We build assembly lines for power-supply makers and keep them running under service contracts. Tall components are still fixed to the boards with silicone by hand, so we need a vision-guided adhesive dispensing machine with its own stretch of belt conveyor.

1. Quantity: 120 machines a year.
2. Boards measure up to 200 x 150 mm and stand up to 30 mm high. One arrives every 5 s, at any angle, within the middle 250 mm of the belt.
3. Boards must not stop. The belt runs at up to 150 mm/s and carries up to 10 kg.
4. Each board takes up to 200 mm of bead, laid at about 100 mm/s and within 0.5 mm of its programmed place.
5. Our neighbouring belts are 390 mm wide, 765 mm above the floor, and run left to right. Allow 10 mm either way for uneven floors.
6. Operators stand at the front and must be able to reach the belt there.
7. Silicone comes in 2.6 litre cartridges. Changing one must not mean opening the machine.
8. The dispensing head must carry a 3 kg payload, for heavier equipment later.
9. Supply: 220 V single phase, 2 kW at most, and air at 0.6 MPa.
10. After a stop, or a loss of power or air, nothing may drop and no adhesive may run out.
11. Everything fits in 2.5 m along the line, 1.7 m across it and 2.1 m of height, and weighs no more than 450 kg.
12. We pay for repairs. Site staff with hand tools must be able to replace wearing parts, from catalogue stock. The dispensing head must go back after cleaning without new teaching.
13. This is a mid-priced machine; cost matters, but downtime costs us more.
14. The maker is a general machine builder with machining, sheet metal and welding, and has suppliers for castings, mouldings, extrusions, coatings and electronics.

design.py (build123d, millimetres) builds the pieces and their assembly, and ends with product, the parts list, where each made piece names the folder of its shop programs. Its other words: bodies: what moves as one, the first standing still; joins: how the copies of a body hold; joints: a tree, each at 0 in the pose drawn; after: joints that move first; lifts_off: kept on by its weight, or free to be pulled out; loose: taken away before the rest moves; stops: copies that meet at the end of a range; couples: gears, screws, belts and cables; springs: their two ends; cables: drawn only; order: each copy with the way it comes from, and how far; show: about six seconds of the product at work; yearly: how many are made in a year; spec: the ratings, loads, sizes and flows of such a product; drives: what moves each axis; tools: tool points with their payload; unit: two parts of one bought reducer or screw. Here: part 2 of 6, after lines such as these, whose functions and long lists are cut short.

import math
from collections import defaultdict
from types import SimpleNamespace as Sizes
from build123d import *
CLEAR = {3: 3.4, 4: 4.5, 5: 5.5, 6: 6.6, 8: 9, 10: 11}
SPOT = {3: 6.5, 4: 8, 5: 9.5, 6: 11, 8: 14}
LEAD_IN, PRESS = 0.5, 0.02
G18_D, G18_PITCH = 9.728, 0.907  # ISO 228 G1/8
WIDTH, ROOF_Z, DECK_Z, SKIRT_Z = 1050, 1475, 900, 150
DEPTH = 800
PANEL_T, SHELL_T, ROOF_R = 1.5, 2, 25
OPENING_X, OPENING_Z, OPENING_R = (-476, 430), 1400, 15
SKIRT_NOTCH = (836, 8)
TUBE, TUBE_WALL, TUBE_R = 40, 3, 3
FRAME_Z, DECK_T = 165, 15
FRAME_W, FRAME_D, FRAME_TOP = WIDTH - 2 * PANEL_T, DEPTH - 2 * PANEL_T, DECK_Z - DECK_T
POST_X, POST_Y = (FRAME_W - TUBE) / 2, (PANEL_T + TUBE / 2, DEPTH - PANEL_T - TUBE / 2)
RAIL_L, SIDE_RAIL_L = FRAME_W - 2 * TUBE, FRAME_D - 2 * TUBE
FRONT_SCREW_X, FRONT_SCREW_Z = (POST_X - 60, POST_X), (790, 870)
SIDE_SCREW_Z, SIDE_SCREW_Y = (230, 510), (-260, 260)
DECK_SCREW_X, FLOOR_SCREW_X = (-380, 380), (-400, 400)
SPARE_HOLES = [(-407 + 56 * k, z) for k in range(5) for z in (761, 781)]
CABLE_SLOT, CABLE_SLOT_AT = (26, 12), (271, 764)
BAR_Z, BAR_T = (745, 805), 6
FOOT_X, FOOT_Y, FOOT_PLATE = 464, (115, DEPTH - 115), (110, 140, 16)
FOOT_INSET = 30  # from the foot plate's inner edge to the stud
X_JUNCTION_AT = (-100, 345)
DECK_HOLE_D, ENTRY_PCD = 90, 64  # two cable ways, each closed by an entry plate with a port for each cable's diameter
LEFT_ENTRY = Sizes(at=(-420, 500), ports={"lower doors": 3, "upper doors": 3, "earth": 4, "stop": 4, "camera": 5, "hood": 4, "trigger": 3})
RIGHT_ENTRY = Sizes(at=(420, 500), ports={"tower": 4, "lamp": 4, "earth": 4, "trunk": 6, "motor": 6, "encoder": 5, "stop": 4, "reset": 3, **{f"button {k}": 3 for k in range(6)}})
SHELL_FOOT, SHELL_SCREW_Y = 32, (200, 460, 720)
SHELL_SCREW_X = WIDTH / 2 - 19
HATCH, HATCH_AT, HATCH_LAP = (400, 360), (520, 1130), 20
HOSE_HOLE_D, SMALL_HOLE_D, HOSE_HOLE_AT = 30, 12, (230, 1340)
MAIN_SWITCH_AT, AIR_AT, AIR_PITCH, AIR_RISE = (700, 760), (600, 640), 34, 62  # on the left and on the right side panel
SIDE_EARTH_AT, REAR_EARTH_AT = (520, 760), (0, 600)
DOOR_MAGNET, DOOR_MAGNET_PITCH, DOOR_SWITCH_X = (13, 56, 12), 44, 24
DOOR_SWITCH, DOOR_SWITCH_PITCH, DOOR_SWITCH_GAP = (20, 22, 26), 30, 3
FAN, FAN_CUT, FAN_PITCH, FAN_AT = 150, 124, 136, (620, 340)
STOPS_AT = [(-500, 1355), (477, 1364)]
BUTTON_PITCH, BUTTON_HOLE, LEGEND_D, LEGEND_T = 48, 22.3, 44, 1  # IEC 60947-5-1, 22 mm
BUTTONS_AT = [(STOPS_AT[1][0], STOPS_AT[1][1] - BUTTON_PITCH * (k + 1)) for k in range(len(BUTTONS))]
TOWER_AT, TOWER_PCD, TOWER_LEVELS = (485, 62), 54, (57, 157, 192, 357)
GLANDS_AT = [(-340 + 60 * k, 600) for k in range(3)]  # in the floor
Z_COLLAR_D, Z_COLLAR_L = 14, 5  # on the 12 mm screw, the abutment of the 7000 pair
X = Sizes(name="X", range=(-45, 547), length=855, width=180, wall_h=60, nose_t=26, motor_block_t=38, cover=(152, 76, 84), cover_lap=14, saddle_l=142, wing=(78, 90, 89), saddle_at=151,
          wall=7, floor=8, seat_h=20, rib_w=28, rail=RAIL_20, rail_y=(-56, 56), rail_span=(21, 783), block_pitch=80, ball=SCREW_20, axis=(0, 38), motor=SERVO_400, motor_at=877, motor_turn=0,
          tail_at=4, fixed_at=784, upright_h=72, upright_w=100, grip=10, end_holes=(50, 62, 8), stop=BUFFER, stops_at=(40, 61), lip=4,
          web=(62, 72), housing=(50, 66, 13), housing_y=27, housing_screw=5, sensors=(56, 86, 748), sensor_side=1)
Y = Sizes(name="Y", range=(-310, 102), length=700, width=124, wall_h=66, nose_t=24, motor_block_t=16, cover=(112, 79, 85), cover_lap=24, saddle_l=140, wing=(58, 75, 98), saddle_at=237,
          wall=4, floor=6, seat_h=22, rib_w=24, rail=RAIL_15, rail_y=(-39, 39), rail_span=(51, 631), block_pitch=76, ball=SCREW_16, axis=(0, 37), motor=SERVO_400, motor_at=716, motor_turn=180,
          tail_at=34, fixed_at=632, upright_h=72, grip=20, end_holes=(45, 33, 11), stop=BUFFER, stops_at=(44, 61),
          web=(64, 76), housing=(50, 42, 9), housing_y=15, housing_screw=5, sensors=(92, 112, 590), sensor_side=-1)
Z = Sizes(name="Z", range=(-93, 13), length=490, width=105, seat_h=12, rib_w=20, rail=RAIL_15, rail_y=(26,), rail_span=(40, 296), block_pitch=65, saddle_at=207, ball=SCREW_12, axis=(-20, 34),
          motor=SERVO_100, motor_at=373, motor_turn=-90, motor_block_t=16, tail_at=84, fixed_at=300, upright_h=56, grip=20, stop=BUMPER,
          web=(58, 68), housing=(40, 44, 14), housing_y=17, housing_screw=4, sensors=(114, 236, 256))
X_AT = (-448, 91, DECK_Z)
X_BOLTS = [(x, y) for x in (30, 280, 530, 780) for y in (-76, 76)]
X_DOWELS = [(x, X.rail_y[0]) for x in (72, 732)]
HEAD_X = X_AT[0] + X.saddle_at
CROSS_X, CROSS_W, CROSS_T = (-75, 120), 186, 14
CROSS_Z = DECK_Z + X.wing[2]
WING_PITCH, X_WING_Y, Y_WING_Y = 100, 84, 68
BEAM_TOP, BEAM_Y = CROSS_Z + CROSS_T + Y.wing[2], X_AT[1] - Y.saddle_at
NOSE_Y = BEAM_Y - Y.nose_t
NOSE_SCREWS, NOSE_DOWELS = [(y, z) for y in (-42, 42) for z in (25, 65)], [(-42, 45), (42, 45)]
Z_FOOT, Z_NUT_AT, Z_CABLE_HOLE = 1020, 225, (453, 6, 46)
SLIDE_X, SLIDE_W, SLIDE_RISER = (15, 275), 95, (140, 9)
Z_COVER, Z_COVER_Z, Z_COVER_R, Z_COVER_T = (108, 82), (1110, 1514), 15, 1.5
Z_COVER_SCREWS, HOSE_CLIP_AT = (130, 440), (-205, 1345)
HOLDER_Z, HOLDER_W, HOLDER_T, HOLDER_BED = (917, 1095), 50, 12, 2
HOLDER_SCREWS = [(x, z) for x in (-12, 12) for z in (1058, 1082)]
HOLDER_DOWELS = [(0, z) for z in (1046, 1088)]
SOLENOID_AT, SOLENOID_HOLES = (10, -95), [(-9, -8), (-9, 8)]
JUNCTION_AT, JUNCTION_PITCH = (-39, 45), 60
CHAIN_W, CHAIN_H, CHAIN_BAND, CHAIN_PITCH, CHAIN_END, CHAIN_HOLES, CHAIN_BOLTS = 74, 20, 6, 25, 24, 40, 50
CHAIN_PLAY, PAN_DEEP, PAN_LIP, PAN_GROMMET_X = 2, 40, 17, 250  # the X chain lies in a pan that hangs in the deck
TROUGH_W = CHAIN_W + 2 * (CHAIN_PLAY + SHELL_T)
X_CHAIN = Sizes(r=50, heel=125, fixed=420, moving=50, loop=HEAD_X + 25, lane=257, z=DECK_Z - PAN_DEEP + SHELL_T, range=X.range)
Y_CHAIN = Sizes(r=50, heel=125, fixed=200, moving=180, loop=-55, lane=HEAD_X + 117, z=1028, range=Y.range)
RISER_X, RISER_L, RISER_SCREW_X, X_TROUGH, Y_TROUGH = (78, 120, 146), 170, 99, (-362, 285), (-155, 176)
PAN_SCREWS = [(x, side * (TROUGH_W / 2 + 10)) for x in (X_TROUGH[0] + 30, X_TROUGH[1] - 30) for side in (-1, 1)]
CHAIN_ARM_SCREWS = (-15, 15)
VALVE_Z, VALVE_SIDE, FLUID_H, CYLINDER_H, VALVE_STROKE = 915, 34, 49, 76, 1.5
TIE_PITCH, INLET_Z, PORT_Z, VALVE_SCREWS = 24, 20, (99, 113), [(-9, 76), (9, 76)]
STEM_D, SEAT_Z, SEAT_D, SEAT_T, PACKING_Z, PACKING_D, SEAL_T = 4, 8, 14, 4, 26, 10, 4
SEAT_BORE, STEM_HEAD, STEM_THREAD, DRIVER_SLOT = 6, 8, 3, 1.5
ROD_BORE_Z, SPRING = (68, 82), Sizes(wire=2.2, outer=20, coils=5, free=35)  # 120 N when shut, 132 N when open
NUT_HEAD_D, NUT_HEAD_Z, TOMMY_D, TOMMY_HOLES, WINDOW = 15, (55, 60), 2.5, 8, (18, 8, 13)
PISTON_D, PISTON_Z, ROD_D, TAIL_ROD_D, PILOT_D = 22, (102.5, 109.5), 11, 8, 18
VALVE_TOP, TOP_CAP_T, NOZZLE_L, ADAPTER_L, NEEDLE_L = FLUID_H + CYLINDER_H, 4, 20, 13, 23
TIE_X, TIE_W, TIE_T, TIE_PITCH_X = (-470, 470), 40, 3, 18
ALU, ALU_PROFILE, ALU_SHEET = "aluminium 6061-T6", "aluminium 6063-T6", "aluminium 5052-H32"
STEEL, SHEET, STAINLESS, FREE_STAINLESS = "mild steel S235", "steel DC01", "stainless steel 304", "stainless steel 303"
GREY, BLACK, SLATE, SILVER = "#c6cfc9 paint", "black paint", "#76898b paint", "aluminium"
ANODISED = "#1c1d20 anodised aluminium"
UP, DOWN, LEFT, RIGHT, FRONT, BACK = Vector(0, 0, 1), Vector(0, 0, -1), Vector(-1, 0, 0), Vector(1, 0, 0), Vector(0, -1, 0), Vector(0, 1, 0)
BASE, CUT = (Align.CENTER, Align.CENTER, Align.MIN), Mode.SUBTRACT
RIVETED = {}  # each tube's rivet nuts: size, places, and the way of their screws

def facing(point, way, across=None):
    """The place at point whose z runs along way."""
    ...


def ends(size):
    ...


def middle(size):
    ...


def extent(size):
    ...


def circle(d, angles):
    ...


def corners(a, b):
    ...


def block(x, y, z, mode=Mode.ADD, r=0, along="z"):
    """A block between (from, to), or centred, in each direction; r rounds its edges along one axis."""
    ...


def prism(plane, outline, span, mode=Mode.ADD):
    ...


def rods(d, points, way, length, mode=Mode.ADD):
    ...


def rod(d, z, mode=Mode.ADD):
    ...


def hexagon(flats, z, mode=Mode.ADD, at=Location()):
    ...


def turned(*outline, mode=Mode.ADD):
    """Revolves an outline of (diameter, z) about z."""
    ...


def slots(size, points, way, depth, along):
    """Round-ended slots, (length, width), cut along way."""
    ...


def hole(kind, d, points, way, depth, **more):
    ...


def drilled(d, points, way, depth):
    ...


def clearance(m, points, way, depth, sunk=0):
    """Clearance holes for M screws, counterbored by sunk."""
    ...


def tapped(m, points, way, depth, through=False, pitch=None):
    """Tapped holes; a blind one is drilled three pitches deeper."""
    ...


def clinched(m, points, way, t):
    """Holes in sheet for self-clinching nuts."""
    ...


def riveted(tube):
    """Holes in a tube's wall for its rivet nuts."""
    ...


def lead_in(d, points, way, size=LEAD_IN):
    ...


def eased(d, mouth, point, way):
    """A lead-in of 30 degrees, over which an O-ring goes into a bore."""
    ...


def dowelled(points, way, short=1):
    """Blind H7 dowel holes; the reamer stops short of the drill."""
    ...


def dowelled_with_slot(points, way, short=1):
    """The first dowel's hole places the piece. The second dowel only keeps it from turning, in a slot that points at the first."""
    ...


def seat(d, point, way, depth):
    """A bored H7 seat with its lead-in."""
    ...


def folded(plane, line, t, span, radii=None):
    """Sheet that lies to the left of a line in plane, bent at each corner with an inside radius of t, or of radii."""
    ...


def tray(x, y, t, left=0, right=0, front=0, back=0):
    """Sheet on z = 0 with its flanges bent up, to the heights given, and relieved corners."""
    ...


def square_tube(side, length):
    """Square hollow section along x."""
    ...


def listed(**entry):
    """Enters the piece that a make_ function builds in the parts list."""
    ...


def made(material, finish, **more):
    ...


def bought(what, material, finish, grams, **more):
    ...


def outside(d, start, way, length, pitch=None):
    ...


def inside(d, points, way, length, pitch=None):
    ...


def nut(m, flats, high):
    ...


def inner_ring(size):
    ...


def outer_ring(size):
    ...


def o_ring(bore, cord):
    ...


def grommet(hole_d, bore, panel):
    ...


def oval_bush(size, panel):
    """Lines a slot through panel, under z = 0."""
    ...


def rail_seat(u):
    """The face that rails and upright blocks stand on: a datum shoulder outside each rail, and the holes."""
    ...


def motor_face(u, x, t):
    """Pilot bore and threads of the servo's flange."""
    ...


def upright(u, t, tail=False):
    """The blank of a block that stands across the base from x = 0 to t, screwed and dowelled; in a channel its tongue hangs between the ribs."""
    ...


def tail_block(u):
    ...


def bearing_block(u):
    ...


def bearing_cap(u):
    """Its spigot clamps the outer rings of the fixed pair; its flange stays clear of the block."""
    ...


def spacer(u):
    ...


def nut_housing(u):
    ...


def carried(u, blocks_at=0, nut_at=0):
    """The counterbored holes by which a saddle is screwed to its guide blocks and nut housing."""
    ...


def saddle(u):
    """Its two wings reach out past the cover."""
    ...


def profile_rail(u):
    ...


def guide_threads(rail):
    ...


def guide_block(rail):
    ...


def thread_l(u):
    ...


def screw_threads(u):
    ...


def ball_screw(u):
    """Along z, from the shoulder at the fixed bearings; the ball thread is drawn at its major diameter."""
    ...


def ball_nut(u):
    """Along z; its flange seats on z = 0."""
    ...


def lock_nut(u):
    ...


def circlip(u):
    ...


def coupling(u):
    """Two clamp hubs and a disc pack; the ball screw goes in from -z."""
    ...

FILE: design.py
def sensor(reach):
    with BuildPart() as barrel:
        rod(8, (-reach, 16))
        hexagon(13, (0, 4))
        rod(5, (16, 20))
    return barrel.part


SENSOR_REACH = {"X": X.wall + 4, "Y": Y.wall + 1, "Z": Z.seat_h + 1}  # set 1 short of the guide blocks of X and Y, and of the nut housing of Z


# The pieces of the X axis
X_GUIDE = f"profile rail and carriage 20, standard, {extent(X.rail_span)} long, 17.8 kN"
X_BALL_SCREW = f"ball screw and nut 20 x 20, thread {thread_l(X)} long, ends machined"
X_PAIR = "angular contact bearing pair 7002 DF, preloaded"


@made(ALU, ANODISED)
def make_x_tail_block():
    return tail_block(X)


@made(ALU, ANODISED)
def make_x_bearing_block():
    return bearing_block(X)


@made("steel C45", "blackened steel")
def make_x_bearing_cap():
    return bearing_cap(X)


@made("steel C45", "blackened steel")
def make_x_spacer():
    return spacer(X)


@made(ALU, SILVER)
def make_x_nut_housing():
    return nut_housing(X)


@made(ALU, SILVER)
def make_x_saddle():
    return saddle(X)


@bought(X_GUIDE, "bearing steel", "ground steel", 1680)
def make_x_rail():
    return profile_rail(X)


@bought(X_GUIDE, "bearing steel", "ground steel", 300, threads=guide_threads(X.rail))
def make_x_guide_block():
    return guide_block(X.rail)


@bought(X_BALL_SCREW, "bearing steel", "bright steel", 2030, threads=screw_threads(X))
def make_x_ball_screw():
    return ball_screw(X)


@bought(X_BALL_SCREW, "bearing steel", "grey steel", 330)
def make_x_ball_nut():
    return ball_nut(X)


@bought(X_PAIR, "bearing steel", "bright steel", 22)
def make_x_pair_inner_ring():
    return inner_ring(X.ball.pair)


@bought(X_PAIR, "bearing steel", "bright steel", 44)
def make_x_pair_outer_ring():
    return outer_ring(X.ball.pair)


@bought("bearing lock nut M15x1 with a locking insert", "steel", "blackened steel", 20, threads=inside(X.ball.pair[0], [(0, 0, 0)], UP, X.ball.lock_l, 1))
def make_x_lock_nut():
    return lock_nut(X)


@bought("shaft circlip DIN 471 15 x 1", "spring steel", "blackened steel", 0.7, flexible=True)
def make_x_circlip():
    return circlip(X)


@bought("disc coupling with clamp hubs, bores 12 x 14", "aluminium", SILVER, 75)
def make_x_coupling():
    return coupling(X)


@bought("inductive proximity sensor M8x1, 2 mm on steel and aluminium, NPN, 24 V, with lock nut", "brass", "nickel", 14, threads=outside(8, (0, 0, 0), DOWN, SENSOR_REACH["X"], 1))
def make_x_sensor():
    return sensor(SENSOR_REACH["X"])


# The pieces of the Y axis
Y_GUIDE = f"profile rail and carriage 15, standard, {extent(Y.rail_span)} long, 11.4 kN"
Y_BALL_SCREW = f"ball screw and nut 16 x 20, thread {thread_l(Y)} long, ends machined"
Y_PAIR = "angular contact bearing pair 7001 DF, preloaded"


@made(ALU, ANODISED)
def make_y_tail_block():
    return tail_block(Y)


@made(ALU, ANODISED)
def make_y_bearing_block():
    return bearing_block(Y)


@made("steel C45", "blackened steel")
def make_y_bearing_cap():
    return bearing_cap(Y)


@made("steel C45", "blackened steel")
def make_y_spacer():
    return spacer(Y)


@made(ALU, SILVER)
def make_y_nut_housing():
    return nut_housing(Y)


@made(ALU, ANODISED)
def make_y_saddle():
    return saddle(Y)


@bought(Y_GUIDE, "bearing steel", "ground steel", 840)
def make_y_rail():
    return profile_rail(Y)


@bought(Y_GUIDE, "bearing steel", "ground steel", 180, threads=guide_threads(Y.rail))
def make_y_guide_block():
    return guide_block(Y.rail)


@bought(Y_BALL_SCREW, "bearing steel", "bright steel", 960, threads=screw_threads(Y))
def make_y_ball_screw():
    return ball_screw(Y)


@bought(Y_BALL_SCREW, "bearing steel", "grey steel", 230)
def make_y_ball_nut():
    return ball_nut(Y)


@bought(Y_PAIR, "bearing steel", "bright steel", 15)
def make_y_pair_inner_ring():
    return inner_ring(Y.ball.pair)


@bought(Y_PAIR, "bearing steel", "bright steel", 30)
def make_y_pair_outer_ring():
    return outer_ring(Y.ball.pair)


@bought("bearing lock nut M12x1 with a locking insert", "steel", "blackened steel", 14, threads=inside(Y.ball.pair[0], [(0, 0, 0)], UP, Y.ball.lock_l, 1))
def make_y_lock_nut():
    return lock_nut(Y)


@bought("shaft circlip DIN 471 10 x 1", "spring steel", "blackened steel", 0.4, flexible=True)
def make_y_circlip():
    return circlip(Y)


@bought("disc coupling with clamp hubs, bores 10 x 14", "aluminium", SILVER, 58)
def make_y_coupling():
    return coupling(Y)


@bought("inductive proximity sensor M8x1, 2 mm on steel and aluminium, NPN, 24 V, with lock nut", "brass", "nickel", 14, threads=outside(8, (0, 0, 0), DOWN, SENSOR_REACH["Y"], 1))
def make_y_sensor():
    return sensor(SENSOR_REACH["Y"])


# The pieces of the Z axis
Z_GUIDE = f"profile rail and carriage 15, standard, {extent(Z.rail_span)} long, 11.4 kN"
Z_BALL_SCREW = f"ball screw and nut 12 x 10, thread {thread_l(Z) - Z_COLLAR_L} long, ends machined, collar {Z_COLLAR_D} x {Z_COLLAR_L}"
Z_PAIR = "angular contact bearing pair 7000 DF, preloaded"


@made(ALU, ANODISED)
def make_z_tail_block():
    return tail_block(Z)


@made(ALU, ANODISED)
def make_z_bearing_block():
    return bearing_block(Z)


@made("steel C45", "blackened steel")
def make_z_bearing_cap():
    return bearing_cap(Z)


@made("steel C45", "blackened steel")
def make_z_spacer():
    return spacer(Z)


@made(ALU, SILVER)
def make_z_nut_housing():
    return nut_housing(Z)


@bought(Z_GUIDE, "bearing steel", "ground steel", 370)
def make_z_rail():
    return profile_rail(Z)


@bought(Z_GUIDE, "bearing steel", "ground steel", 180, threads=guide_threads(Z.rail))
def make_z_guide_block():
    return guide_block(Z.rail)


@bought(Z_BALL_SCREW, "bearing steel", "bright steel", 200, threads=screw_threads(Z))
def make_z_ball_screw():
    return ball_screw(Z)


@bought(Z_BALL_SCREW, "bearing steel", "grey steel", 135)
def make_z_ball_nut():
    return ball_nut(Z)


@bought(Z_PAIR, "bearing steel", "bright steel", 13)
def make_z_pair_inner_ring():
    return inner_ring(Z.ball.pair)


@bought(Z_PAIR, "bearing steel", "bright steel", 26)
def make_z_pair_outer_ring():
    return outer_ring(Z.ball.pair)


@bought("bearing lock nut M10x1 with a locking insert", "steel", "blackened steel", 8, threads=inside(Z.ball.pair[0], [(0, 0, 0)], UP, Z.ball.lock_l, 1))
def make_z_lock_nut():
    return lock_nut(Z)


@bought("shaft circlip DIN 471 8 x 0.8", "spring steel", "blackened steel", 0.2, flexible=True)
def make_z_circlip():
    return circlip(Z)


@bought("disc coupling with clamp hubs, bores 8 x 8", "aluminium", SILVER, 18)
def make_z_coupling():
    return coupling(Z)


@bought("inductive proximity sensor M8x1, 2 mm on steel and aluminium, NPN, 24 V, with lock nut", "brass", "nickel", 14, threads=outside(8, (0, 0, 0), DOWN, SENSOR_REACH["Z"], 1))
def make_z_sensor():
    return sensor(SENSOR_REACH["Z"])


# ---------------------------------------------------------------- cross plate, Z column and drag chains

def chain_end(chain, moving):
    """Where, along its run, a drag chain's end is screwed."""
    return chain.loop + (chain.moving if moving else chain.fixed) + CHAIN_END / 2


def chain_top(chain):
    return chain.z + 2 * chain.r + CHAIN_H


X_ARM_SCREWS = [chain_end(X_CHAIN, True) - HEAD_X + x for x in (-12, 12)]
RISER_SCREWS = [(RISER_SCREW_X, y) for y in ends(RISER_L - 50)]


@made(ALU, ANODISED)
def make_cross_plate():
    """Joins the Y saddle, square, to the X saddle."""
    with BuildPart() as plate:
        block(CROSS_X, CROSS_W, (0, CROSS_T), r=4)
        clearance(6, [(x, y, CROSS_T) for x, y in corners(WING_PITCH, 2 * X_WING_Y)], DOWN, CROSS_T, 7)
        dowelled_with_slot([(0, y, 0) for y in (-X_WING_Y, X_WING_Y)], UP)
        tapped(6, [(x, y, CROSS_T) for x, y in corners(2 * Y_WING_Y, WING_PITCH)], DOWN, CROSS_T, True)
        dowelled([(x, 0, CROSS_T) for x in (-Y_WING_Y, Y_WING_Y)], DOWN)
        clearance(5, [(x, y, 0) for x, y in RISER_SCREWS], UP, CROSS_T, 6)
        tapped(4, [(x, CROSS_W / 2, CROSS_T / 2) for x in X_ARM_SCREWS], FRONT, 10)
    return plate.part


RISER_H = Y_CHAIN.z - SHELL_T - CROSS_Z - CROSS_T
RISER_OUTLINE = [(RISER_X[0], 0), (RISER_X[1], 0), (RISER_X[2], RISER_H - 4), (RISER_X[2], RISER_H), (RISER_X[0], RISER_H)]


@made(ALU, ANODISED)
def make_chain_riser():
    with BuildPart() as riser:
        prism(Plane.XZ, RISER_OUTLINE, RISER_L)
        tapped(5, [(x, y, 0) for x, y in RISER_SCREWS], UP, 10)
        tapped(4, [(Y_CHAIN.lane - HEAD_X + x, chain_end(Y_CHAIN, False) - X_AT[1], RISER_H) for x in ends(CHAIN_HOLES)], DOWN, 7)
    return riser.part


def chain_holes(chain):
    clearance(4, [(chain_end(chain, False), y, SHELL_T) for y in ends(CHAIN_HOLES)], DOWN, SHELL_T)


@made(SHEET, BLACK)
def make_x_chain_trough():
    """A pan, whose two lips lie on the deck; the cables leave through its floor."""
    t, w = SHELL_T, TROUGH_W / 2
    with BuildPart() as pan:
        tray(X_TROUGH, TROUGH_W, t, PAN_DEEP, PAN_DEEP, PAN_DEEP - t, PAN_DEEP - t)
        for side in (-1, 1):
            folded(Plane.YZ, [(side * w, PAN_DEEP / 2), (side * w, PAN_DEEP), (side * (w + PAN_LIP), PAN_DEEP)][::side], t, (X_TROUGH[0] + 2 * t, X_TROUGH[1] - 2 * t))
        clearance(4, [(x, y, PAN_DEEP + t) for x, y in PAN_SCREWS], DOWN, t)
        drilled(HOSE_HOLE_D, [(PAN_GROMMET_X, 0, t)], DOWN, t)
        chain_holes(X_CHAIN)
    return pan.part


@made(SHEET, BLACK)
def make_y_chain_trough():
    with BuildPart() as trough:
        tray(Y_TROUGH, TROUGH_W, SHELL_T, front=14, back=14)
        chain_holes(Y_CHAIN)
    return trough.part


@made(SHEET, BLACK)
def make_x_chain_arm():
    """Hangs on the cross plate's rear edge, at y = 0, and drags the X chain."""
    lane, high = X_CHAIN.lane - X_AT[1] - CROSS_W / 2, CROSS_Z + CROSS_T - chain_top(X_CHAIN)
    with BuildPart() as arm:
        tray(44, (0, lane + CHAIN_W / 2), SHELL_T, front=high)
        clearance(4, [(x - middle(X_ARM_SCREWS), 0, high - CROSS_T / 2) for x in X_ARM_SCREWS], BACK, SHELL_T)
        clearance(4, [(0, lane + y, SHELL_T) for y in ends(CHAIN_BOLTS)], DOWN, SHELL_T)
    return arm.part


@made(STAINLESS, "stainless steel")
def make_y_chain_arm():
    """Stands on the Y beam and drags the Y chain."""
    lane, high = Y_CHAIN.lane - HEAD_X, chain_top(Y_CHAIN) - BEAM_TOP
    with BuildPart() as arm:
        folded(Plane.XZ, [(-26, 0), (46, 0), (46, high), (lane + CHAIN_W / 2, high)], SHELL_T, 40)
        clearance(4, [(x, 0, SHELL_T) for x in CHAIN_ARM_SCREWS], DOWN, SHELL_T)
        clearance(4, [(lane + x, 0, high + SHELL_T) for x in ends(CHAIN_BOLTS)], DOWN, SHELL_T)
    return arm.part


def chain_links(links):
    """Cross bars and pivots, on bands that are there."""
    with Locations(*[link * Pos(0, 0, z) for link in links for z in ends(CHAIN_H - 3.4)]):
        Box(11, CHAIN_W - 2, 2.4)
    with Locations(*[link * facing((0, y * CHAIN_W / 2, 0), BACK * y) for link in links for y in (-1, 1)]):
        Cylinder(4, 2, mode=CUT)


def chain_run(span, z):
    for side in (-1, 1):
        block(span, (side * (CHAIN_W / 2 - CHAIN_BAND), side * CHAIN_W / 2), (z, z + CHAIN_H), r=2, along="y")
    chain_links([Location((span[1] - x, 0, z + CHAIN_H / 2)) for x in range(CHAIN_PITCH // 2, int(extent(span)) - 5, CHAIN_PITCH)])


# A drag chain lies on z = 0 and runs along +x from its loop, which travels at half the axis' speed.

def chain_fixed_end(chain):
    with BuildPart() as piece:
        chain_run((chain.range[1] / 2 + chain.heel + 1, chain.fixed), 0)
        block((chain.fixed - 6, chain.fixed + CHAIN_END), CHAIN_W, (0, 3))
        rods(CLEAR[4], [(chain.fixed + CHAIN_END / 2, y, 0) for y in ends(CHAIN_HOLES)], UP, 3, CUT)
    return piece.part


def chain_loop(chain):
    mid, turns = chain.r + CHAIN_H / 2, round(math.pi * chain.r / CHAIN_PITCH)
    with BuildPart() as piece:
        with BuildSketch(Plane.XZ.offset(-CHAIN_W / 2), Plane.XZ.offset(CHAIN_W / 2 - CHAIN_BAND)):
            with Locations((0, mid)):
                Circle(mid)
                Circle(mid - CHAIN_H, mode=CUT)
                Rectangle(2 * mid, 2 * mid, align=(Align.MIN, Align.CENTER), mode=CUT)
        extrude(amount=CHAIN_BAND)
        chain_links([Pos(0, 0, mid) * Rot(0, 180 * (k + 0.5) / turns, 0) * Pos(0, 0, -chain.r) for k in range(turns)])
        chain_run((-2, chain.heel), 0)
    return piece.part


def chain_moving_end(chain):
    top = 2 * chain.r + CHAIN_H
    with BuildPart() as piece:
        chain_run((1 - chain.range[0] / 2, chain.moving), top - CHAIN_H)
        block((chain.moving - 6, chain.moving + CHAIN_END), CHAIN_W, (top - 4, top))
        rods(CLEAR[4], [(chain.moving + CHAIN_END / 2, y, top) for y in ends(CHAIN_BOLTS)], DOWN, 4, CUT)
    return piece.part


X_DRAG_CHAIN, Y_DRAG_CHAIN = (f"drag chain 15 x 60, R{chain.r}, with end brackets" for chain in (X_CHAIN, Y_CHAIN))


@bought(X_DRAG_CHAIN, "PA6", "black plastic", 20)
def make_x_chain_fixed_end():
    return chain_fixed_end(X_CHAIN)


@bought(X_DRAG_CHAIN, "PA6", "black plastic", 85)
def make_x_chain_loop():
    return chain_loop(X_CHAIN)


@bought(X_DRAG_CHAIN, "PA6", "black plastic", 25)
def make_x_chain_moving_end():
    return chain_moving_end(X_CHAIN)


@bought(Y_DRAG_CHAIN, "PA6", "black plastic", 35)
def make_y_chain_fixed_end():
    return chain_fixed_end(Y_CHAIN)


@bought(Y_DRAG_CHAIN, "PA6", "black plastic", 110)
def make_y_chain_loop():
    return chain_loop(Y_CHAIN)


@bought(Y_DRAG_CHAIN, "PA6", "black plastic", 25)
def make_y_chain_moving_end():
    return chain_moving_end(Y_CHAIN)


def on_nose(points, z):
    """Places on the Y nose, in the Z axis' frame."""
    return [(BEAM_TOP - w - Z_FOOT, y, z) for y, w in points]


@made(ALU, ANODISED)
def make_z_plate():
    with BuildPart() as plate:
        block((0, Z.length), Z.width, (0, Z.seat_h))
        rail_seat(Z)
        clearance(6, on_nose(NOSE_SCREWS, Z.seat_h), DOWN, Z.seat_h, 6.5)
        dowelled_with_slot(on_nose(NOSE_DOWELS, 0), UP)
        tapped(8, [(x, Z.axis[0], Z.seat_h) for x in Z.sensors], DOWN, Z.seat_h, True, pitch=1)
        hole("mill", Z_CABLE_HOLE[2], [(*Z_CABLE_HOLE[:2], Z.seat_h)], DOWN, Z.seat_h, lead_in=LEAD_IN)
        lead_in(Z_CABLE_HOLE[2], [(*Z_CABLE_HOLE[:2], Z.seat_h)], DOWN)
        for side in (-1, 1):
            tapped(4, [(x, side * Z.width / 2, Z.seat_h / 2) for x in Z_COVER_SCREWS], FRONT * side, 8)
    return plate.part


@made(ALU, ANODISED)
def make_z_motor_block():
    with BuildPart() as support:
        upright(Z, Z.motor_block_t)
        motor_face(Z, Z.motor_block_t, Z.motor_block_t)
    return support.part


@made(ALU, ANODISED)
def make_z_slide():
    with BuildPart() as slide:
        block(SLIDE_X, SLIDE_W, Z.web)
        chamfer(slide.edges().filter_by(Axis.Z).group_by(Axis.X)[0], 12)
        block((SLIDE_RISER[0], SLIDE_X[1]), (SLIDE_RISER[1], SLIDE_W / 2), (Z.seat_h + Z.rail.top, Z.web[0]))
        carried(Z, Z.saddle_at, Z_NUT_AT)
        tapped(5, [(z - Z_FOOT, x, Z.web[1]) for x, z in HOLDER_SCREWS], DOWN, extent(Z.web), True)
        dowelled([(z - Z_FOOT, x, Z.web[1]) for x, z in HOLDER_DOWELS], DOWN)
    return slide.part


@made(ALU, ANODISED)
def make_valve_holder():
    """Its back lies on y = 0. The valve sits in a shallow bed, and two dowels bring the needle back to its place after cleaning."""
    with BuildPart() as holder:
        block(HOLDER_W, (-HOLDER_T, 0), HOLDER_Z, r=3, along="y")
        block(VALVE_SIDE + 0.1, (-HOLDER_T, HOLDER_BED - HOLDER_T), HOLDER_Z, CUT)
        clearance(5, [(x, 0, z) for x, z in HOLDER_SCREWS], FRONT, HOLDER_T - HOLDER_BED)
        dowelled_with_slot([(x, 0, z) for x, z in HOLDER_DOWELS], FRONT)
        clearance(4, [(x, 0, VALVE_Z + z) for x, z in VALVE_SCREWS], FRONT, HOLDER_T - HOLDER_BED, 4.5)
    return holder.part


@made(ALU_SHEET, GREY)
def make_z_cover():
    """Its front lies on y = 0: two cheeks folded back, and the top folded over a round edge."""
    (wide, deep), (low, top), t = Z_COVER, Z_COVER_Z, Z_COVER_T
    with BuildPart() as cover:
        folded(Plane.XY, [(-wide / 2, deep), (-wide / 2, 0), (wide / 2, 0), (wide / 2, deep)], t, (low, top - Z_COVER_R))
        folded(Plane.YZ, [(deep, top), (0, top), (0, low)], t, wide - 4 * t, [Z_COVER_R - t])
        for side in (-1, 1):
            with BuildSketch(Plane.YZ.offset(side * (wide - t) / 2)) as cheek:
                Polygon((2 * t, low), (deep, low), (deep, top), (2 * t, top), align=None)
                fillet(cheek.vertices().group_by(Axis.Y)[-1].sort_by(Axis.X)[0], Z_COVER_R - 2 * t)
            extrude(amount=t / 2, both=True)
            clearance(4, [(side * wide / 2, deep - Z.seat_h / 2, Z_FOOT + x) for x in Z_COVER_SCREWS], LEFT * side, t)
        clinched(3, [(-wide / 2, HOSE_CLIP_AT[0] - NOSE_Y + deep, HOSE_CLIP_AT[1] - 15)], RIGHT, t)
    return cover.part


@bought("P-clip for a 12 mm hose, M3", "stainless steel", "stainless steel", 5)
def make_hose_clip():
    with BuildPart() as clip:
        rods(15, [(15, -6, 7.5)], BACK, 12)
        block((-6, 15), 12, (0, 1.5))
        rods(12.5, [(15, -6, 7.5)], BACK, 12, CUT)
        rod(CLEAR[3], (0, 1.5), CUT)
    return clip.part


@bought("pneumatic solenoid valve 5/2, 24 V DC, 3 W, with push-in fittings and silencers", "aluminium", SILVER, 150)
def make_solenoid_valve():
    with BuildPart() as valve:
        block(27, (-35, 42), (0, 18))
        block(24, (42, 74), (0, 22), r=2)
        rods(12, [(13.5, y, 9) for y in (-9.5, 9.5)], RIGHT, 18)
        rods(12, [(-13.5, 0, 9)], LEFT, 18)
        rods(10, [(-13.5, y, 9) for y in (-16, 16)], LEFT, 7)
        rods(CLEAR[3], [(x, y, 0) for x, y in SOLENOID_HOLES], UP, 18, CUT)
    return valve.part


JUNCTION_PORTS, TRUNK_AT = [-18 + 12 * k for k in range(4)], (23, 0, 8)


@bought("passive junction box, eight M8 sockets and a ten-core trunk cable, 24 V", "PBT", "black plastic", 70)
def make_junction_box():
    with BuildPart() as box:
        block(30, 48, (0, 16), r=2)
        block(16, JUNCTION_PITCH + 12, (0, 4), r=3)
        rods(9, [(x, y, 16) for x in (-7, 7) for y in JUNCTION_PORTS], UP, 6)
        rods(11, [TRUNK_AT], LEFT, 10)  # the trunk's gland
        rods(CLEAR[4], [(0, y, 0) for y in ends(JUNCTION_PITCH)], UP, 4, CUT)
    return box.part


# ---------------------------------------------------------------- suck-back dispensing valve

TIES, TIE_SEAT = corners(TIE_PITCH, TIE_PITCH), 21
GLAND_Z = PACKING_Z + 3 * SEAL_T
CAP_SEAL_Z, TOP_THREAD_Z, BORE_TOP, PISTON_FOOT, GLAND_THREAD_Z = VALVE_TOP - 2, VALVE_TOP - 8, 110, ROD_BORE_Z[0] - 2, GLAND_Z + 4
STEM_TOP, SPRING_L, CUP_REBATE = PISTON_FOOT + 7, PISTON_Z[0] - ROD_BORE_Z[1], (8.5, 1.4)
ADJUSTER_Z = VALVE_TOP + TOP_CAP_T + VALVE_STROKE
ROD_TOP = ADJUSTER_Z + 16


def valve_blank(z):
    with BuildSketch(Plane.XY.offset(z[0])) as plan:
        Rectangle(VALVE_SIDE, VALVE_SIDE)
        chamfer(plan.vertices(), 1.5)
    extrude(plan.sketch, extent(z))


@made(FREE_STAINLESS, "stainless steel", threads=inside(16, [(0, 0, 0)], UP, SEAT_Z, 1) + inside(12, [(0, 0, FLUID_H + 2)], DOWN, FLUID_H + 2 - GLAND_THREAD_Z, 1))
def make_fluid_body():
    top = FLUID_H + 2
    with BuildPart() as body:
        valve_blank((0, FLUID_H))
        rod(PILOT_D - 0.06, (FLUID_H, top))
        hole("counterbore", 9, [(0, 0, 0)], UP, PACKING_Z - 3)  # fluid chamber
        hole("counterbore", SEAT_D, [(0, 0, 0)], UP, SEAT_Z + SEAT_T)
        tapped(16, [(0, 0, 0)], UP, SEAT_Z, pitch=1)
        drilled(STEM_D + 0.2, [(0, 0, top)], DOWN, top - PACKING_Z + 3)
        hole("counterbore", PACKING_D, [(0, 0, top)], DOWN, top - PACKING_Z)
        tapped(12, [(0, 0, top)], DOWN, top - GLAND_THREAD_Z, pitch=1)
        eased(PACKING_D, PACKING_D + 0.9, (0, 0, GLAND_THREAD_Z - 3), DOWN)
        clearance(3, [(x, y, FLUID_H) for x, y in TIES], DOWN, FLUID_H - TIE_SEAT)
        hole("counterbore", SPOT[3], [(x, y, 0) for x, y in TIES], UP, TIE_SEAT)
        tapped(G18_D, [(0, -VALVE_SIDE / 2, INLET_Z)], BACK, 8, pitch=G18_PITCH)
        drilled(5, [(0, -VALVE_SIDE / 2, INLET_Z)], BACK, VALVE_SIDE / 2 - 2)
    return body.part


@made(ALU, "#3fae2e anodised aluminium", threads=inside(24, [(0, 0, CAP_SEAL_Z)], DOWN, CAP_SEAL_Z - TOP_THREAD_Z, 1))
def make_air_cylinder():
    with BuildPart() as body:
        valve_blank((FLUID_H, VALVE_TOP))
        seat(PILOT_D, (0, 0, FLUID_H), UP, ROD_BORE_Z[0] - FLUID_H)
        drilled(PISTON_D + 1, [(0, 0, VALVE_TOP)], DOWN, VALVE_TOP - BORE_TOP)  # the O-ring clears the upper port
        hole("bore", PISTON_D, [(0, 0, BORE_TOP)], DOWN, BORE_TOP - PORT_Z[0] + 4)
        eased(PISTON_D, PISTON_D + 0.9, (0, 0, BORE_TOP), DOWN)
        hole("counterbore", SPRING.outer + 0.5, [(0, 0, BORE_TOP)], DOWN, BORE_TOP - ROD_BORE_Z[1])  # the spring's pocket
        hole("ream", ROD_D, [(0, 0, VALVE_TOP)], DOWN, VALVE_TOP - ROD_BORE_Z[0], through=True)
        eased(ROD_D, ROD_D + 1.2, (0, 0, ROD_BORE_Z[1]), DOWN)
        seat(24.05, (0, 0, VALVE_TOP), DOWN, VALVE_TOP - CAP_SEAL_Z)  # a plain wall for the cap's O-ring
        tapped(24, [(0, 0, CAP_SEAL_Z)], DOWN, CAP_SEAL_Z - TOP_THREAD_Z, pitch=1)
        tapped(3, [(x, y, FLUID_H) for x, y in TIES], UP, 9)
        tapped(4, [(x, VALVE_SIDE / 2, z) for x, z in VALVE_SCREWS], FRONT, 7.5)
        tapped(5, [(VALVE_SIDE / 2, 0, z) for z in PORT_Z], LEFT, 7, True)
        slots(WINDOW[:2], [(0, -VALVE_SIDE / 2, middle(NUT_HEAD_Z))], BACK, WINDOW[2], RIGHT)  # a leak shows here, and a pin turns the packing nut through it
    return body.part


@made(FREE_STAINLESS, "stainless steel", threads=outside(16, (0, 0, SEAT_Z), DOWN, SEAT_Z - 2, 1))
def make_nozzle_cap():
    """Screws the seat into the fluid body; the stem's head works in its chamber."""
    with BuildPart() as cap:
        turned((0, -NOZZLE_L), (12, -NOZZLE_L), (12, -14), (22, -7), (22, -0.3), (14.4, -0.3), (14.4, 2), (16, 2), (16, SEAT_Z - 0.8), (14.4, SEAT_Z), (0, SEAT_Z))
        hole("counterbore", 10, [(0, 0, SEAT_Z)], DOWN, 11)
        drilled(3, [(0, 0, SEAT_Z)], DOWN, SEAT_Z + NOZZLE_L)
        tapped(6, [(0, 0, -NOZZLE_L)], UP, 7)
    return cap.part


@made("acetal (POM)", "white plastic")
def make_valve_seat():
    """Its cone matches the stem's, and bears air and spring with 13 MPa."""
    with BuildPart() as ring:
        turned((STEM_HEAD, 0), (SEAT_D - 0.05, 0), (SEAT_D - 0.05, SEAT_T), (SEAT_BORE, SEAT_T), (SEAT_BORE, (STEM_HEAD - SEAT_BORE) / 2))
    return ring.part


STEM_SHANK, STEM_RELIEF = STEM_D - 0.02, (2.3, (PISTON_FOOT, PISTON_FOOT + 1))
STEM_END = [(STEM_SHANK, PISTON_FOOT - 0.9), (3.5, PISTON_FOOT), (STEM_THREAD, PISTON_FOOT), (STEM_THREAD, STEM_TOP - 0.4), (STEM_THREAD - 0.8, STEM_TOP)]


@made(FREE_STAINLESS, "stainless steel", threads=outside(STEM_THREAD, (0, 0, STEM_TOP), DOWN, STEM_TOP - STEM_RELIEF[1][1]))
def make_valve_stem():
    """Its cone shuts upward against the seat, and so draws adhesive back from the needle. Its thread clears the O-rings, which ride up a taper behind its shoulder."""
    low, (floor, (near, far)) = SEAT_Z - 3, STEM_RELIEF
    with BuildPart() as stem:
        turned((0, low), (STEM_HEAD, low), (STEM_HEAD, SEAT_Z), (STEM_SHANK, SEAT_Z + (STEM_HEAD - STEM_SHANK) / 2), *STEM_END, (0, STEM_TOP))
        turned((floor, near), (STEM_D, near), (STEM_D, far), (floor, far), mode=CUT)
        block(STEM_HEAD, DRIVER_SLOT, (low, low + DRIVER_SLOT), CUT)
    return stem.part


@made("PTFE", "white plastic")
def make_seal_housing():
    """Holds one O-ring against the stem, and one against the body."""
    (spigot, high), d = CUP_REBATE, PACKING_D - 0.06
    with BuildPart() as cup:
        turned((STEM_D + 0.1, 0), (spigot, 0), (spigot, high), (d, high), (d, SEAL_T), (7.1, SEAL_T), (6.5, SEAL_T - 0.5), (6.5, SEAL_T - 2), (STEM_D + 0.1, SEAL_T - 2))
    return cup.part


NUT_NOSE, NUT_NECK, NUT_TOP = 5, NUT_HEAD_Z[0] - GLAND_Z - 2, NUT_HEAD_Z[1] - GLAND_Z


@made("brass C360", "brass", threads=outside(12, (0, 0, NUT_NOSE + 0.8), UP, NUT_NECK - NUT_NOSE - 0.8, 1))
def make_packing_nut():
    with BuildPart() as piece:
        turned((0, 0), (9.8, 0), (9.8, NUT_NOSE), (10.4, NUT_NOSE), (12, NUT_NOSE + 0.8), (12, NUT_NECK), (10.4, NUT_NECK), (10.4, NUT_NECK + 2), (NUT_HEAD_D, NUT_NECK + 2), (NUT_HEAD_D, NUT_TOP), (0, NUT_TOP))
        drilled(STEM_D + 0.2, [(0, 0, 0)], UP, NUT_TOP)
        for k in range(TOMMY_HOLES):
            out = RIGHT.rotate(Axis.Z, 360 * k / TOMMY_HOLES)
            drilled(TOMMY_D, [out * (NUT_HEAD_D / 2) + UP * (middle(NUT_HEAD_Z) - GLAND_Z)], -out, 3)
    return piece.part


@made("spring steel", "bright steel")
def make_valve_spring():
    """Under the piston: it shuts the valve when the air fails."""
    with BuildPart() as spring:
        rod(SPRING.outer, (0, SPRING_L))
        rod(SPRING.outer - 2 * SPRING.wire, (0, SPRING_L), CUT)
    return spring.part


O_RING_GROOVES = [(ROD_D - 0.08, 8.5, middle(ROD_BORE_Z), 2), (PISTON_D - 0.1, 18.7, middle(PISTON_Z), 2.6), (TAIL_ROD_D - 0.08, 5.5, VALVE_TOP - 2, 2)]  # land, floor, middle, width


@made(FREE_STAINLESS, "stainless steel", threads=inside(STEM_THREAD, [(0, 0, PISTON_FOOT)], UP, 8) + outside(6, (0, 0, ROD_TOP), DOWN, ROD_TOP - ADJUSTER_Z))
def make_piston():
    (rod_d, *_), (head_d, *_), (tail_d, *_) = O_RING_GROOVES
    low, top, neck, spigot = *PISTON_Z, VALVE_TOP + TOP_CAP_T - 1, SPRING.outer - 2 * SPRING.wire - 0.5
    with BuildPart() as piston:
        turned((0, PISTON_FOOT), (rod_d - 1, PISTON_FOOT), (rod_d, PISTON_FOOT + 0.5), (rod_d, low - 2), (spigot, low - 2), (spigot, low), (head_d - 0.6, low), (head_d, low + 0.3), (head_d, top - 0.3), (head_d - 0.6, top),
               (tail_d, top), (tail_d, neck - 1), (6, neck), (6, ROD_TOP - 0.7), (4.6, ROD_TOP), (0, ROD_TOP))
        for land, floor, z, wide in O_RING_GROOVES:
            turned((floor, z - wide / 2), (land + 1, z - wide / 2), (land + 1, z + wide / 2), (floor, z + wide / 2), mode=CUT)
        tapped(STEM_THREAD, [(0, 0, PISTON_FOOT)], UP, 8)
        block(6, DRIVER_SLOT, (ROD_TOP - DRIVER_SLOT, ROD_TOP), CUT)
    return piston.part


@made(ALU, SILVER, threads=outside(24, (0, 0, -6), UP, 4, 1))
def make_top_cap():
    with BuildPart() as cap:
        turned((0, -6), (22.4, -6), (24, -5.2), (24, -2), (22.4, -2), (22.4, 0), (30, 0), (30, TOP_CAP_T), (0, TOP_CAP_T))
        hole("ream", TAIL_ROD_D, [(0, 0, -6)], UP, TOP_CAP_T + 6, through=True)
        eased(TAIL_ROD_D, TAIL_ROD_D + 1.2, (0, 0, -6), UP)
    return cap.part


@made(FREE_STAINLESS, "stainless steel", threads=inside(6, [(0, 0, 0)], UP, 25))
def make_stroke_adjuster():
    """Its gap to the top cap is the stroke; a set screw jams it on the piston's rod."""
    with BuildPart() as knob:
        turned((0, 0), (14, 0), (14, 24), (12, 25), (0, 25))
        tapped(6, [(0, 0, 25)], DOWN, 25, True)
    return knob.part


@listed(bought="ORING 4x1.5")
def make_stem_o_ring():
    return o_ring(4, 1.5)


@listed(bought="ORING 8.5x1")
def make_housing_o_ring():
    return o_ring(8.5, 1)


@listed(bought="ORING 8.5x1.5")
def make_rod_o_ring():
    return o_ring(8.5, 1.5)


@listed(bought="ORING 18.7x2")
def make_piston_o_ring():
    return o_ring(18.7, 2)


@listed(bought="ORING 5.5x1.5")
def make_tail_o_ring():
    return o_ring(5.5, 1.5)


@listed(bought="ORING 22.4x1")
def make_cap_o_ring():
    return o_ring(22.4, 1)

@bought("Luer-lock adapter, M6 with a sealing ring, ISO 80369-7", "stainless steel", "stainless steel", 6, threads=outside(6, (0, 0, 0), UP, 6) + inside(7, [(0, 0, -ADAPTER_L)], UP, 5, 2.5))
def make_luer_adapter():
    with BuildPart() as adapter:
        hexagon(10, (-4, 0))
        turned((2, 6), (6, 6), (6, 0), (9.5, 0), (9.5, -ADAPTER_L), (7, -ADAPTER_L), (7, 5 - ADAPTER_L), (2, 5 - ADAPTER_L))
        rod(2, (-ADAPTER_L, 6), CUT)
    return adapter.part


@bought("dispensing needle 16 G, Luer-lock hub, ISO 80369-7", "stainless steel", "stainless steel", 1, threads=outside(7, (0, 0, 0), UP, 5, 2.5))
def make_needle():
    with BuildPart() as needle:
        turned((2, 5), (7, 5), (7, -2), (4, -10), (1.65, -11), (1.65, -NEEDLE_L), (1.2, -NEEDLE_L), (1.2, -10), (2, -8))
    return needle.part


@bought("push-in pneumatic fitting M5, 6 mm tube, straight, 10 bar", "brass", "nickel", 11, threads=outside(5, (0, 0, 0), DOWN, 4))
def make_air_fitting():
    with BuildPart() as fitting:
        hexagon(11, (0, 4))
        turned((0, -4), (5, -4), (5, 0), (10.8, 0), (10.8, 16.5), (8, 16.5), (8, 17.5), (11, 17.5), (11, 19), (0, 19))
        rod(2.5, (-4, 19), CUT)
        rod(6, (5, 19), CUT)
    return fitting.part


ELBOW_OUT, ELBOW_L, ELBOW_LEAN = 15, 50, 22


@bought("swivel elbow G1/8 with a sealing ring and the hose's union nut, 100 bar", "stainless steel", "stainless steel", 55, threads=outside(G18_D, (0, 0, 0), DOWN, 7, G18_PITCH))
def make_fluid_elbow():
    with BuildPart() as elbow:
        rod(G18_D, (-7, 0))
        hexagon(14, (0, 5))
        rod(13, (5, ELBOW_OUT + 7))
        rods(11, [(0, 0, ELBOW_OUT)], BACK, ELBOW_L)
        hexagon(15, (22, 36), at=facing((0, 0, ELBOW_OUT), BACK))
        rod(5, (-7, ELBOW_OUT + 2), CUT)
        rods(5, [(0, 0, ELBOW_OUT)], BACK, ELBOW_L, CUT)
    return elbow.part


# ---------------------------------------------------------------- cabinet frame

POST_L, TOP_RAIL_Z, LOW_RAIL_Z = FRAME_TOP - FRAME_Z, FRAME_TOP - TUBE / 2, FRAME_Z + TUBE / 2
FLOOR_Z = FRAME_Z + TUBE
PANEL_SCREW_X = (-FRONT_SCREW_X[0], FRONT_SCREW_X[0])
DECK_SCREWS = [(x, y) for x in DECK_SCREW_X for y in (POST_Y[0], DEPTH / 2, POST_Y[1])]
FLOOR_SCREWS = [(x, y) for x in FLOOR_SCREW_X for y in POST_Y]
RIVETED["Corner post"] = [(m, [RIGHT * (z - FRAME_Z) - way * (TUBE / 2) for z in heights], way) for way in (FRONT, DOWN) for m, heights in ((5, SIDE_SCREW_Z), (6, FRONT_SCREW_Z))]
RIVETED["Top rail"] = [(6, [(x, 0, TUBE / 2) for x in DECK_SCREW_X], DOWN), (6, [(x, -TUBE / 2, FRONT_SCREW_Z[1] - TOP_RAIL_Z) for x in PANEL_SCREW_X], BACK)]
RIVETED["Cross rail"] = [(5, [(x, 0, TUBE / 2) for x in FLOOR_SCREW_X], DOWN), (5, [(x, TUBE / 2, 0) for x in (*PANEL_SCREW_X, 0)], FRONT)]
RIVETED["Side rail"] = [(5, [(x, TUBE / 2, 0) for x in SIDE_SCREW_Y], FRONT)]
RIVETED["Middle post"] = [(4, [(0, -TUBE / 2, 0)], BACK)]
FRAME_EARTH = Vector(-POST_X, (DEPTH + TUBE) / 2, FRAME_Z + POST_L / 2)


@made(STEEL, GREY)
def make_corner_post():
    """Both outer faces have the same holes, so that one post suits every corner."""
    with BuildPart() as post:
        square_tube(TUBE, (0, POST_L))
        riveted("Corner post")
    return post.part


@made(STEEL, GREY)
def make_top_rail():
    with BuildPart() as rail:
        square_tube(TUBE, RAIL_L)
        riveted("Top rail")
    return rail.part


@made(STEEL, GREY)
def make_cross_rail():
    with BuildPart() as rail:
        square_tube(TUBE, RAIL_L)
        riveted("Cross rail")
    return rail.part


@made(STEEL, GREY)
def make_side_rail():
    with BuildPart() as rail:
        square_tube(TUBE, SIDE_RAIL_L)
        riveted("Side rail")
    return rail.part


@made(STEEL, GREY)
def make_middle_post():
    """Its hole vents it for welding, and takes the frame's earth screw."""
    with BuildPart() as post:
        square_tube(TUBE, POST_L - 2 * TUBE)
        riveted("Middle post")
    return post.part


TIE_HOLES = [(x + dx, 770) for x in TIE_X for dx in ends(TIE_PITCH_X)]


@made(STEEL, GREY)
def make_mounting_bar():
    """Backs the front panel where fixtures and the conveyor are screwed on."""
    with BuildPart() as bar:
        block(RAIL_L, (0, BAR_T), BAR_Z)
        tapped(6, [(x, 0, FRONT_SCREW_Z[0]) for x in PANEL_SCREW_X], BACK, BAR_T, True)
        tapped(5, [(x, 0, z) for x, z in SPARE_HOLES + TIE_HOLES], BACK, BAR_T, True)
        slots(CABLE_SLOT, [(CABLE_SLOT_AT[0], 0, CABLE_SLOT_AT[1])], BACK, BAR_T, RIGHT)
    return bar.part


@made(STEEL, GREY)
def make_foot_plate():
    wide, long, t = FOOT_PLATE
    with BuildPart() as plate:
        block(wide, (FOOT_INSET - long, FOOT_INSET), (-t, 0), r=6)
        tapped(16, [(0, 0, 0)], DOWN, t, True)
    return plate.part


def foot_stud(m, base, top):
    """Stud, hexagon and bright cone of a levelling foot, on its 8 mm pad."""
    with BuildPart() as foot:
        turned((0, 8), (base, 8), (base, 13), (0.78 * base, 26), (0.4 * base, 39), (m, 39), (m, top - 1), (m - 2, top), (0, top))
        hexagon(1.5 * m, (39, 39 + 0.7 * m))
    return foot.part


def foot_pad(base):
    with BuildPart() as pad:
        turned((0, 0), (base - 3, 0), (base, 2), (base, 8), (0, 8))
    return pad.part


CABINET_FOOT, CONVEYOR_FOOT = "levelling foot M16, chromed cone 85, rubber pad, 800 kg", "levelling foot M12, chromed cone 60, rubber pad, 500 kg"


@bought(CABINET_FOOT, "steel", "chrome", 520, threads=outside(16, (0, 0, 190), DOWN, 138))
def make_cabinet_foot():
    return foot_stud(16, 85, 190)


@bought(CABINET_FOOT, "rubber", "#d8401a rubber", 55)
def make_cabinet_foot_pad():
    return foot_pad(85)


@listed(bought="ISO4032 M16")
def make_cabinet_foot_nut():
    return nut(16, 24, 14.8)


DOOR_SWITCH_Y = DEPTH - SHELL_T - DOOR_MAGNET[2] - DOOR_SWITCH_GAP - DOOR_SWITCH[1] / 2
DOOR_SWITCH_SCREWS = [(x + dx, DOOR_SWITCH_Y) for x in ends(2 * DOOR_SWITCH_X) for dx in ends(DOOR_SWITCH_PITCH)]


@made(STEEL, GREY)
def make_deck():
    """The robot's datum: milled flat on both faces, and set level on the cabinet's feet."""
    with BuildPart() as deck:
        block(FRAME_W, (PANEL_T, DEPTH - PANEL_T), (0, DECK_T), r=TUBE_R)
        rods(DECK_HOLE_D, [(*entry.at, 0) for entry in (LEFT_ENTRY, RIGHT_ENTRY)], UP, DECK_T, CUT)
        block((X_TROUGH[0] - 1, X_TROUGH[1] + 1), (X_CHAIN.lane - TROUGH_W / 2 - SHELL_T, X_CHAIN.lane + TROUGH_W / 2 + SHELL_T), (0, DECK_T), CUT, r=3)  # the X chain's pan
        hole("countersunk", CLEAR[6], [(x, y, DECK_T) for x, y in DECK_SCREWS], DOWN, DECK_T, cone=13.6)
        lead_in(CLEAR[6], [(x, y, DECK_T) for x, y in DECK_SCREWS], DOWN, 3.5)
        tapped(6, [(X_AT[0] + x, X_AT[1] + y, DECK_T) for x, y in X_BOLTS], DOWN, DECK_T, True)
        dowelled([(X_AT[0] + x, X_AT[1] + y, DECK_T) for x, y in X_DOWELS], DOWN, 0.1)
        tapped(4, [(x, X_CHAIN.lane + y, DECK_T) for x, y in PAN_SCREWS], DOWN, DECK_T, True)
        tapped(3, [(x, y, DECK_T) for x, y in DOOR_SWITCH_SCREWS], DOWN, 6)
        tapped(4, [(X_JUNCTION_AT[0] + x, X_JUNCTION_AT[1], DECK_T) for x in ends(JUNCTION_PITCH)], DOWN, DECK_T, True)
        tapped(5, [(x, y, DECK_T) for x in ends(2 * SHELL_SCREW_X) for y in SHELL_SCREW_Y], DOWN, DECK_T, True)
    return deck.part


def entry_ports(entry):
    """Each cable's place in an entry plate."""
    return dict(zip(entry.ports, circle(ENTRY_PCD, [360 * k / len(entry.ports) for k in range(len(entry.ports))])))


def entry_plate(entry):
    with BuildPart() as plate:
        add(grommet(DECK_HOLE_D, 0, DECK_T))
        rod(DECK_HOLE_D - 10, (-2, DECK_T - 4), CUT)
        for name, (x, y) in entry_ports(entry).items():
            rods(entry.ports[name], [(x, y, 0)], UP, DECK_T + 2, CUT)
    return plate.part


ENTRY_PLATE = "cable entry grommet for a 90 mm hole, its membranes pierced for {} cables, IP54"


@bought(ENTRY_PLATE.format(len(LEFT_ENTRY.ports)), "rubber", "grey rubber", 70)
def make_left_entry_plate():
    return entry_plate(LEFT_ENTRY)


@bought(ENTRY_PLATE.format(len(RIGHT_ENTRY.ports)), "rubber", "grey rubber", 70)
def make_right_entry_plate():
    return entry_plate(RIGHT_ENTRY)


@listed(bought="ISO10642 M6x30")
def make_deck_screw():
    with BuildPart() as screw:
        turned((0, -30), (4.8, -30), (6, -29.4), (6, -3.72), (13.44, 0), (0, 0))
        hexagon(4, (-2.6, 0), CUT)
    return screw.part


@made("galvanised steel DX51D", "zinc steel")
def make_floor():
    with BuildPart() as floor:
        block(RAIL_L - 2, (TUBE / 4, DEPTH - TUBE / 4), (0, PANEL_T))
        clearance(5, [(x, y, 0) for x, y in FLOOR_SCREWS], UP, PANEL_T)
        drilled(16.2, [(x, y, 0) for x, y in GLANDS_AT], UP, PANEL_T)
    return floor.part


# ---------------------------------------------------------------- cabinet panels

@made(SHEET, GREY)
def make_front_panel():
    w = WIDTH / 2
    with BuildPart() as panel:
        folded(Plane.XY, [(-w, TUBE), (-w, 0), (w, 0), (w, TUBE)], PANEL_T, (SKIRT_Z, DECK_Z))
        block(SKIRT_NOTCH[0], (0, PANEL_T), (SKIRT_Z - 10, SKIRT_Z + SKIRT_NOTCH[1]), CUT, r=3, along="y")
        clearance(6, [(side * x, 0, z) for side in (-1, 1) for x in FRONT_SCREW_X for z in FRONT_SCREW_Z], BACK, PANEL_T)
        clearance(5, [(x, 0, z) for x, z in SPARE_HOLES + TIE_HOLES], BACK, PANEL_T)
        slots(CABLE_SLOT, [(CABLE_SLOT_AT[0], 0, CABLE_SLOT_AT[1])], BACK, PANEL_T, RIGHT)
        for side in (-1, 1):
            clearance(5, [(side * w, POST_Y[0], z) for z in SIDE_SCREW_Z], LEFT * side, PANEL_T)
        clearance(6, [(w, POST_Y[0], z) for z in FRONT_SCREW_Z], LEFT, PANEL_T)  # monitor arm
    return panel.part


SIDE_SCREWS = [(DEPTH / 2 + y, z) for y in SIDE_SCREW_Y for z in (LOW_RAIL_Z, TOP_RAIL_Z)] + [(POST_Y[1], SIDE_SCREW_Z[1])]
SIDE_CABLE_HOLE = (90, 760)
FAN_SCREWS = [(FAN_AT[0] + y, FAN_AT[1] + z) for y, z in corners(FAN_PITCH, FAN_PITCH)]
AIR_SCREWS = [(AIR_AT[0] + y, AIR_AT[1] + AIR_RISE) for y in ends(AIR_PITCH)]


@made(SHEET, GREY)
def make_side_panel():
    with BuildPart() as panel:
        block(PANEL_T, (TUBE + 1, DEPTH - PANEL_T), (SKIRT_Z, DECK_Z))
        block(PANEL_T, (FAN_AT[0] - FAN_CUT / 2, FAN_AT[0] + FAN_CUT / 2), (FAN_AT[1] - FAN_CUT / 2, FAN_AT[1] + FAN_CUT / 2), CUT, r=4, along="x")
        clearance(5, [(-PANEL_T / 2, y, z) for y, z in SIDE_SCREWS], RIGHT, PANEL_T)
        clinched(3, [(-PANEL_T / 2, y, z) for y, z in FAN_SCREWS], RIGHT, PANEL_T)
        clinched(4, [(-PANEL_T / 2, y, z) for y, z in AIR_SCREWS], RIGHT, PANEL_T)
        clearance(4, [(-PANEL_T / 2, *SIDE_EARTH_AT)], RIGHT, PANEL_T)
        drilled(BUTTON_HOLE, [(-PANEL_T / 2, *MAIN_SWITCH_AT)], RIGHT, PANEL_T)
        drilled(HOSE_HOLE_D, [(-PANEL_T / 2, *SIDE_CABLE_HOLE)], RIGHT, PANEL_T)
    return panel.part


@bought("rubber grommet for a 30 mm hole in 1.5 sheet, bore 24", "rubber", "black rubber", 3)
def make_panel_grommet():
    return grommet(HOSE_HOLE_D, 24, PANEL_T)


@bought("oval rubber cable bush 26 x 12", "rubber", "black rubber", 1.5)
def make_cable_bush():
    return oval_bush(CABLE_SLOT, PANEL_T + BAR_T)


REAR_SCREWS = [(x, z) for x in ends(2 * POST_X) for z in SIDE_SCREW_Z], [(x, z) for x in ends(2 * POST_X) for z in FRONT_SCREW_Z[1:]]


@made(SHEET, GREY)
def make_rear_panel():
    with BuildPart() as panel:
        block(WIDTH, (0, PANEL_T), (SKIRT_Z, DECK_Z), r=2, along="y")
        for m, points in zip((5, 6), REAR_SCREWS):
            clearance(m, [(x, 0, z) for x, z in points], BACK, PANEL_T)
        clearance(4, [(REAR_EARTH_AT[0], 0, REAR_EARTH_AT[1])], BACK, PANEL_T)
        slots((120, 5), [(x, 0, 700 + 14 * k) for x in (-300, -150, 150, 300) for k in range(6)], BACK, PANEL_T, RIGHT)
    return panel.part


@bought("filter fan 24 V 4 W, 135 m3/h, with its grille", "ABS", "#c6cfc9 plastic", 260)
def make_filter_fan():
    with BuildPart() as fan:
        block(FAN, FAN, (0, 4), r=4)
        block(FAN_CUT - 2, FAN_CUT - 2, (-32, 0), r=5)
        rod(114, (-32, 0), CUT)
        rod(42, (-28, 0))
        with Locations((0, 0, -16)):
            with PolarLocations(36, 7):
                Box(36, 22, 1.5, rotation=(30, 0, 0))
        slots((100, 6), [(0, 10 * k, 0) for k in range(-5, 6)], UP, 4, RIGHT)
        rods(CLEAR[3], [(x, y, 0) for x, y in corners(FAN_PITCH, FAN_PITCH)], UP, 4, CUT)
    return fan.part


TOWER_SCREWS = [(TOWER_AT[0] + x, TOWER_AT[1] + y) for x, y in circle(TOWER_PCD, (90, 210, 330))]
HEADER_Z = OPENING_Z + TUBE / 2
INSIDE_W = WIDTH - 2 * SHELL_T


@made(SHEET, GREY)
def make_surround():
    """The front round the opening and the roof are one sheet."""
    x_end = X_AT[0] + X.length + X.motor_block_t
    with BuildPart() as shell:
        folded(Plane.YZ, [(DEPTH, OPENING_Z + 2), (DEPTH, ROOF_Z), (0, ROOF_Z), (0, DECK_Z)], SHELL_T, WIDTH, [SHELL_T, ROOF_R - SHELL_T])
        block(OPENING_X, (0, SHELL_T), (DECK_Z - 2 * OPENING_R, OPENING_Z), CUT, r=OPENING_R, along="y")
        block((0, x_end + 1), (0, SHELL_T), (DECK_Z - 10, DECK_Z + X.cover[2] + 6), CUT, r=2, along="y")  # clears the X motor block
        drilled(BUTTON_HOLE, [(x, 0, z) for x, z in STOPS_AT + BUTTONS_AT], BACK, SHELL_T)
        drilled(SMALL_HOLE_D, [(*TOWER_AT, ROOF_Z)], DOWN, SHELL_T)
        clinched(4, [(x, y, ROOF_Z) for x, y in TOWER_SCREWS], DOWN, SHELL_T)
    return shell.part


HATCH_SCREWS = [(HATCH_AT[0] + y, HATCH_AT[1] + z) for y, z in corners(HATCH[0] + HATCH_LAP, HATCH[1] + HATCH_LAP)]
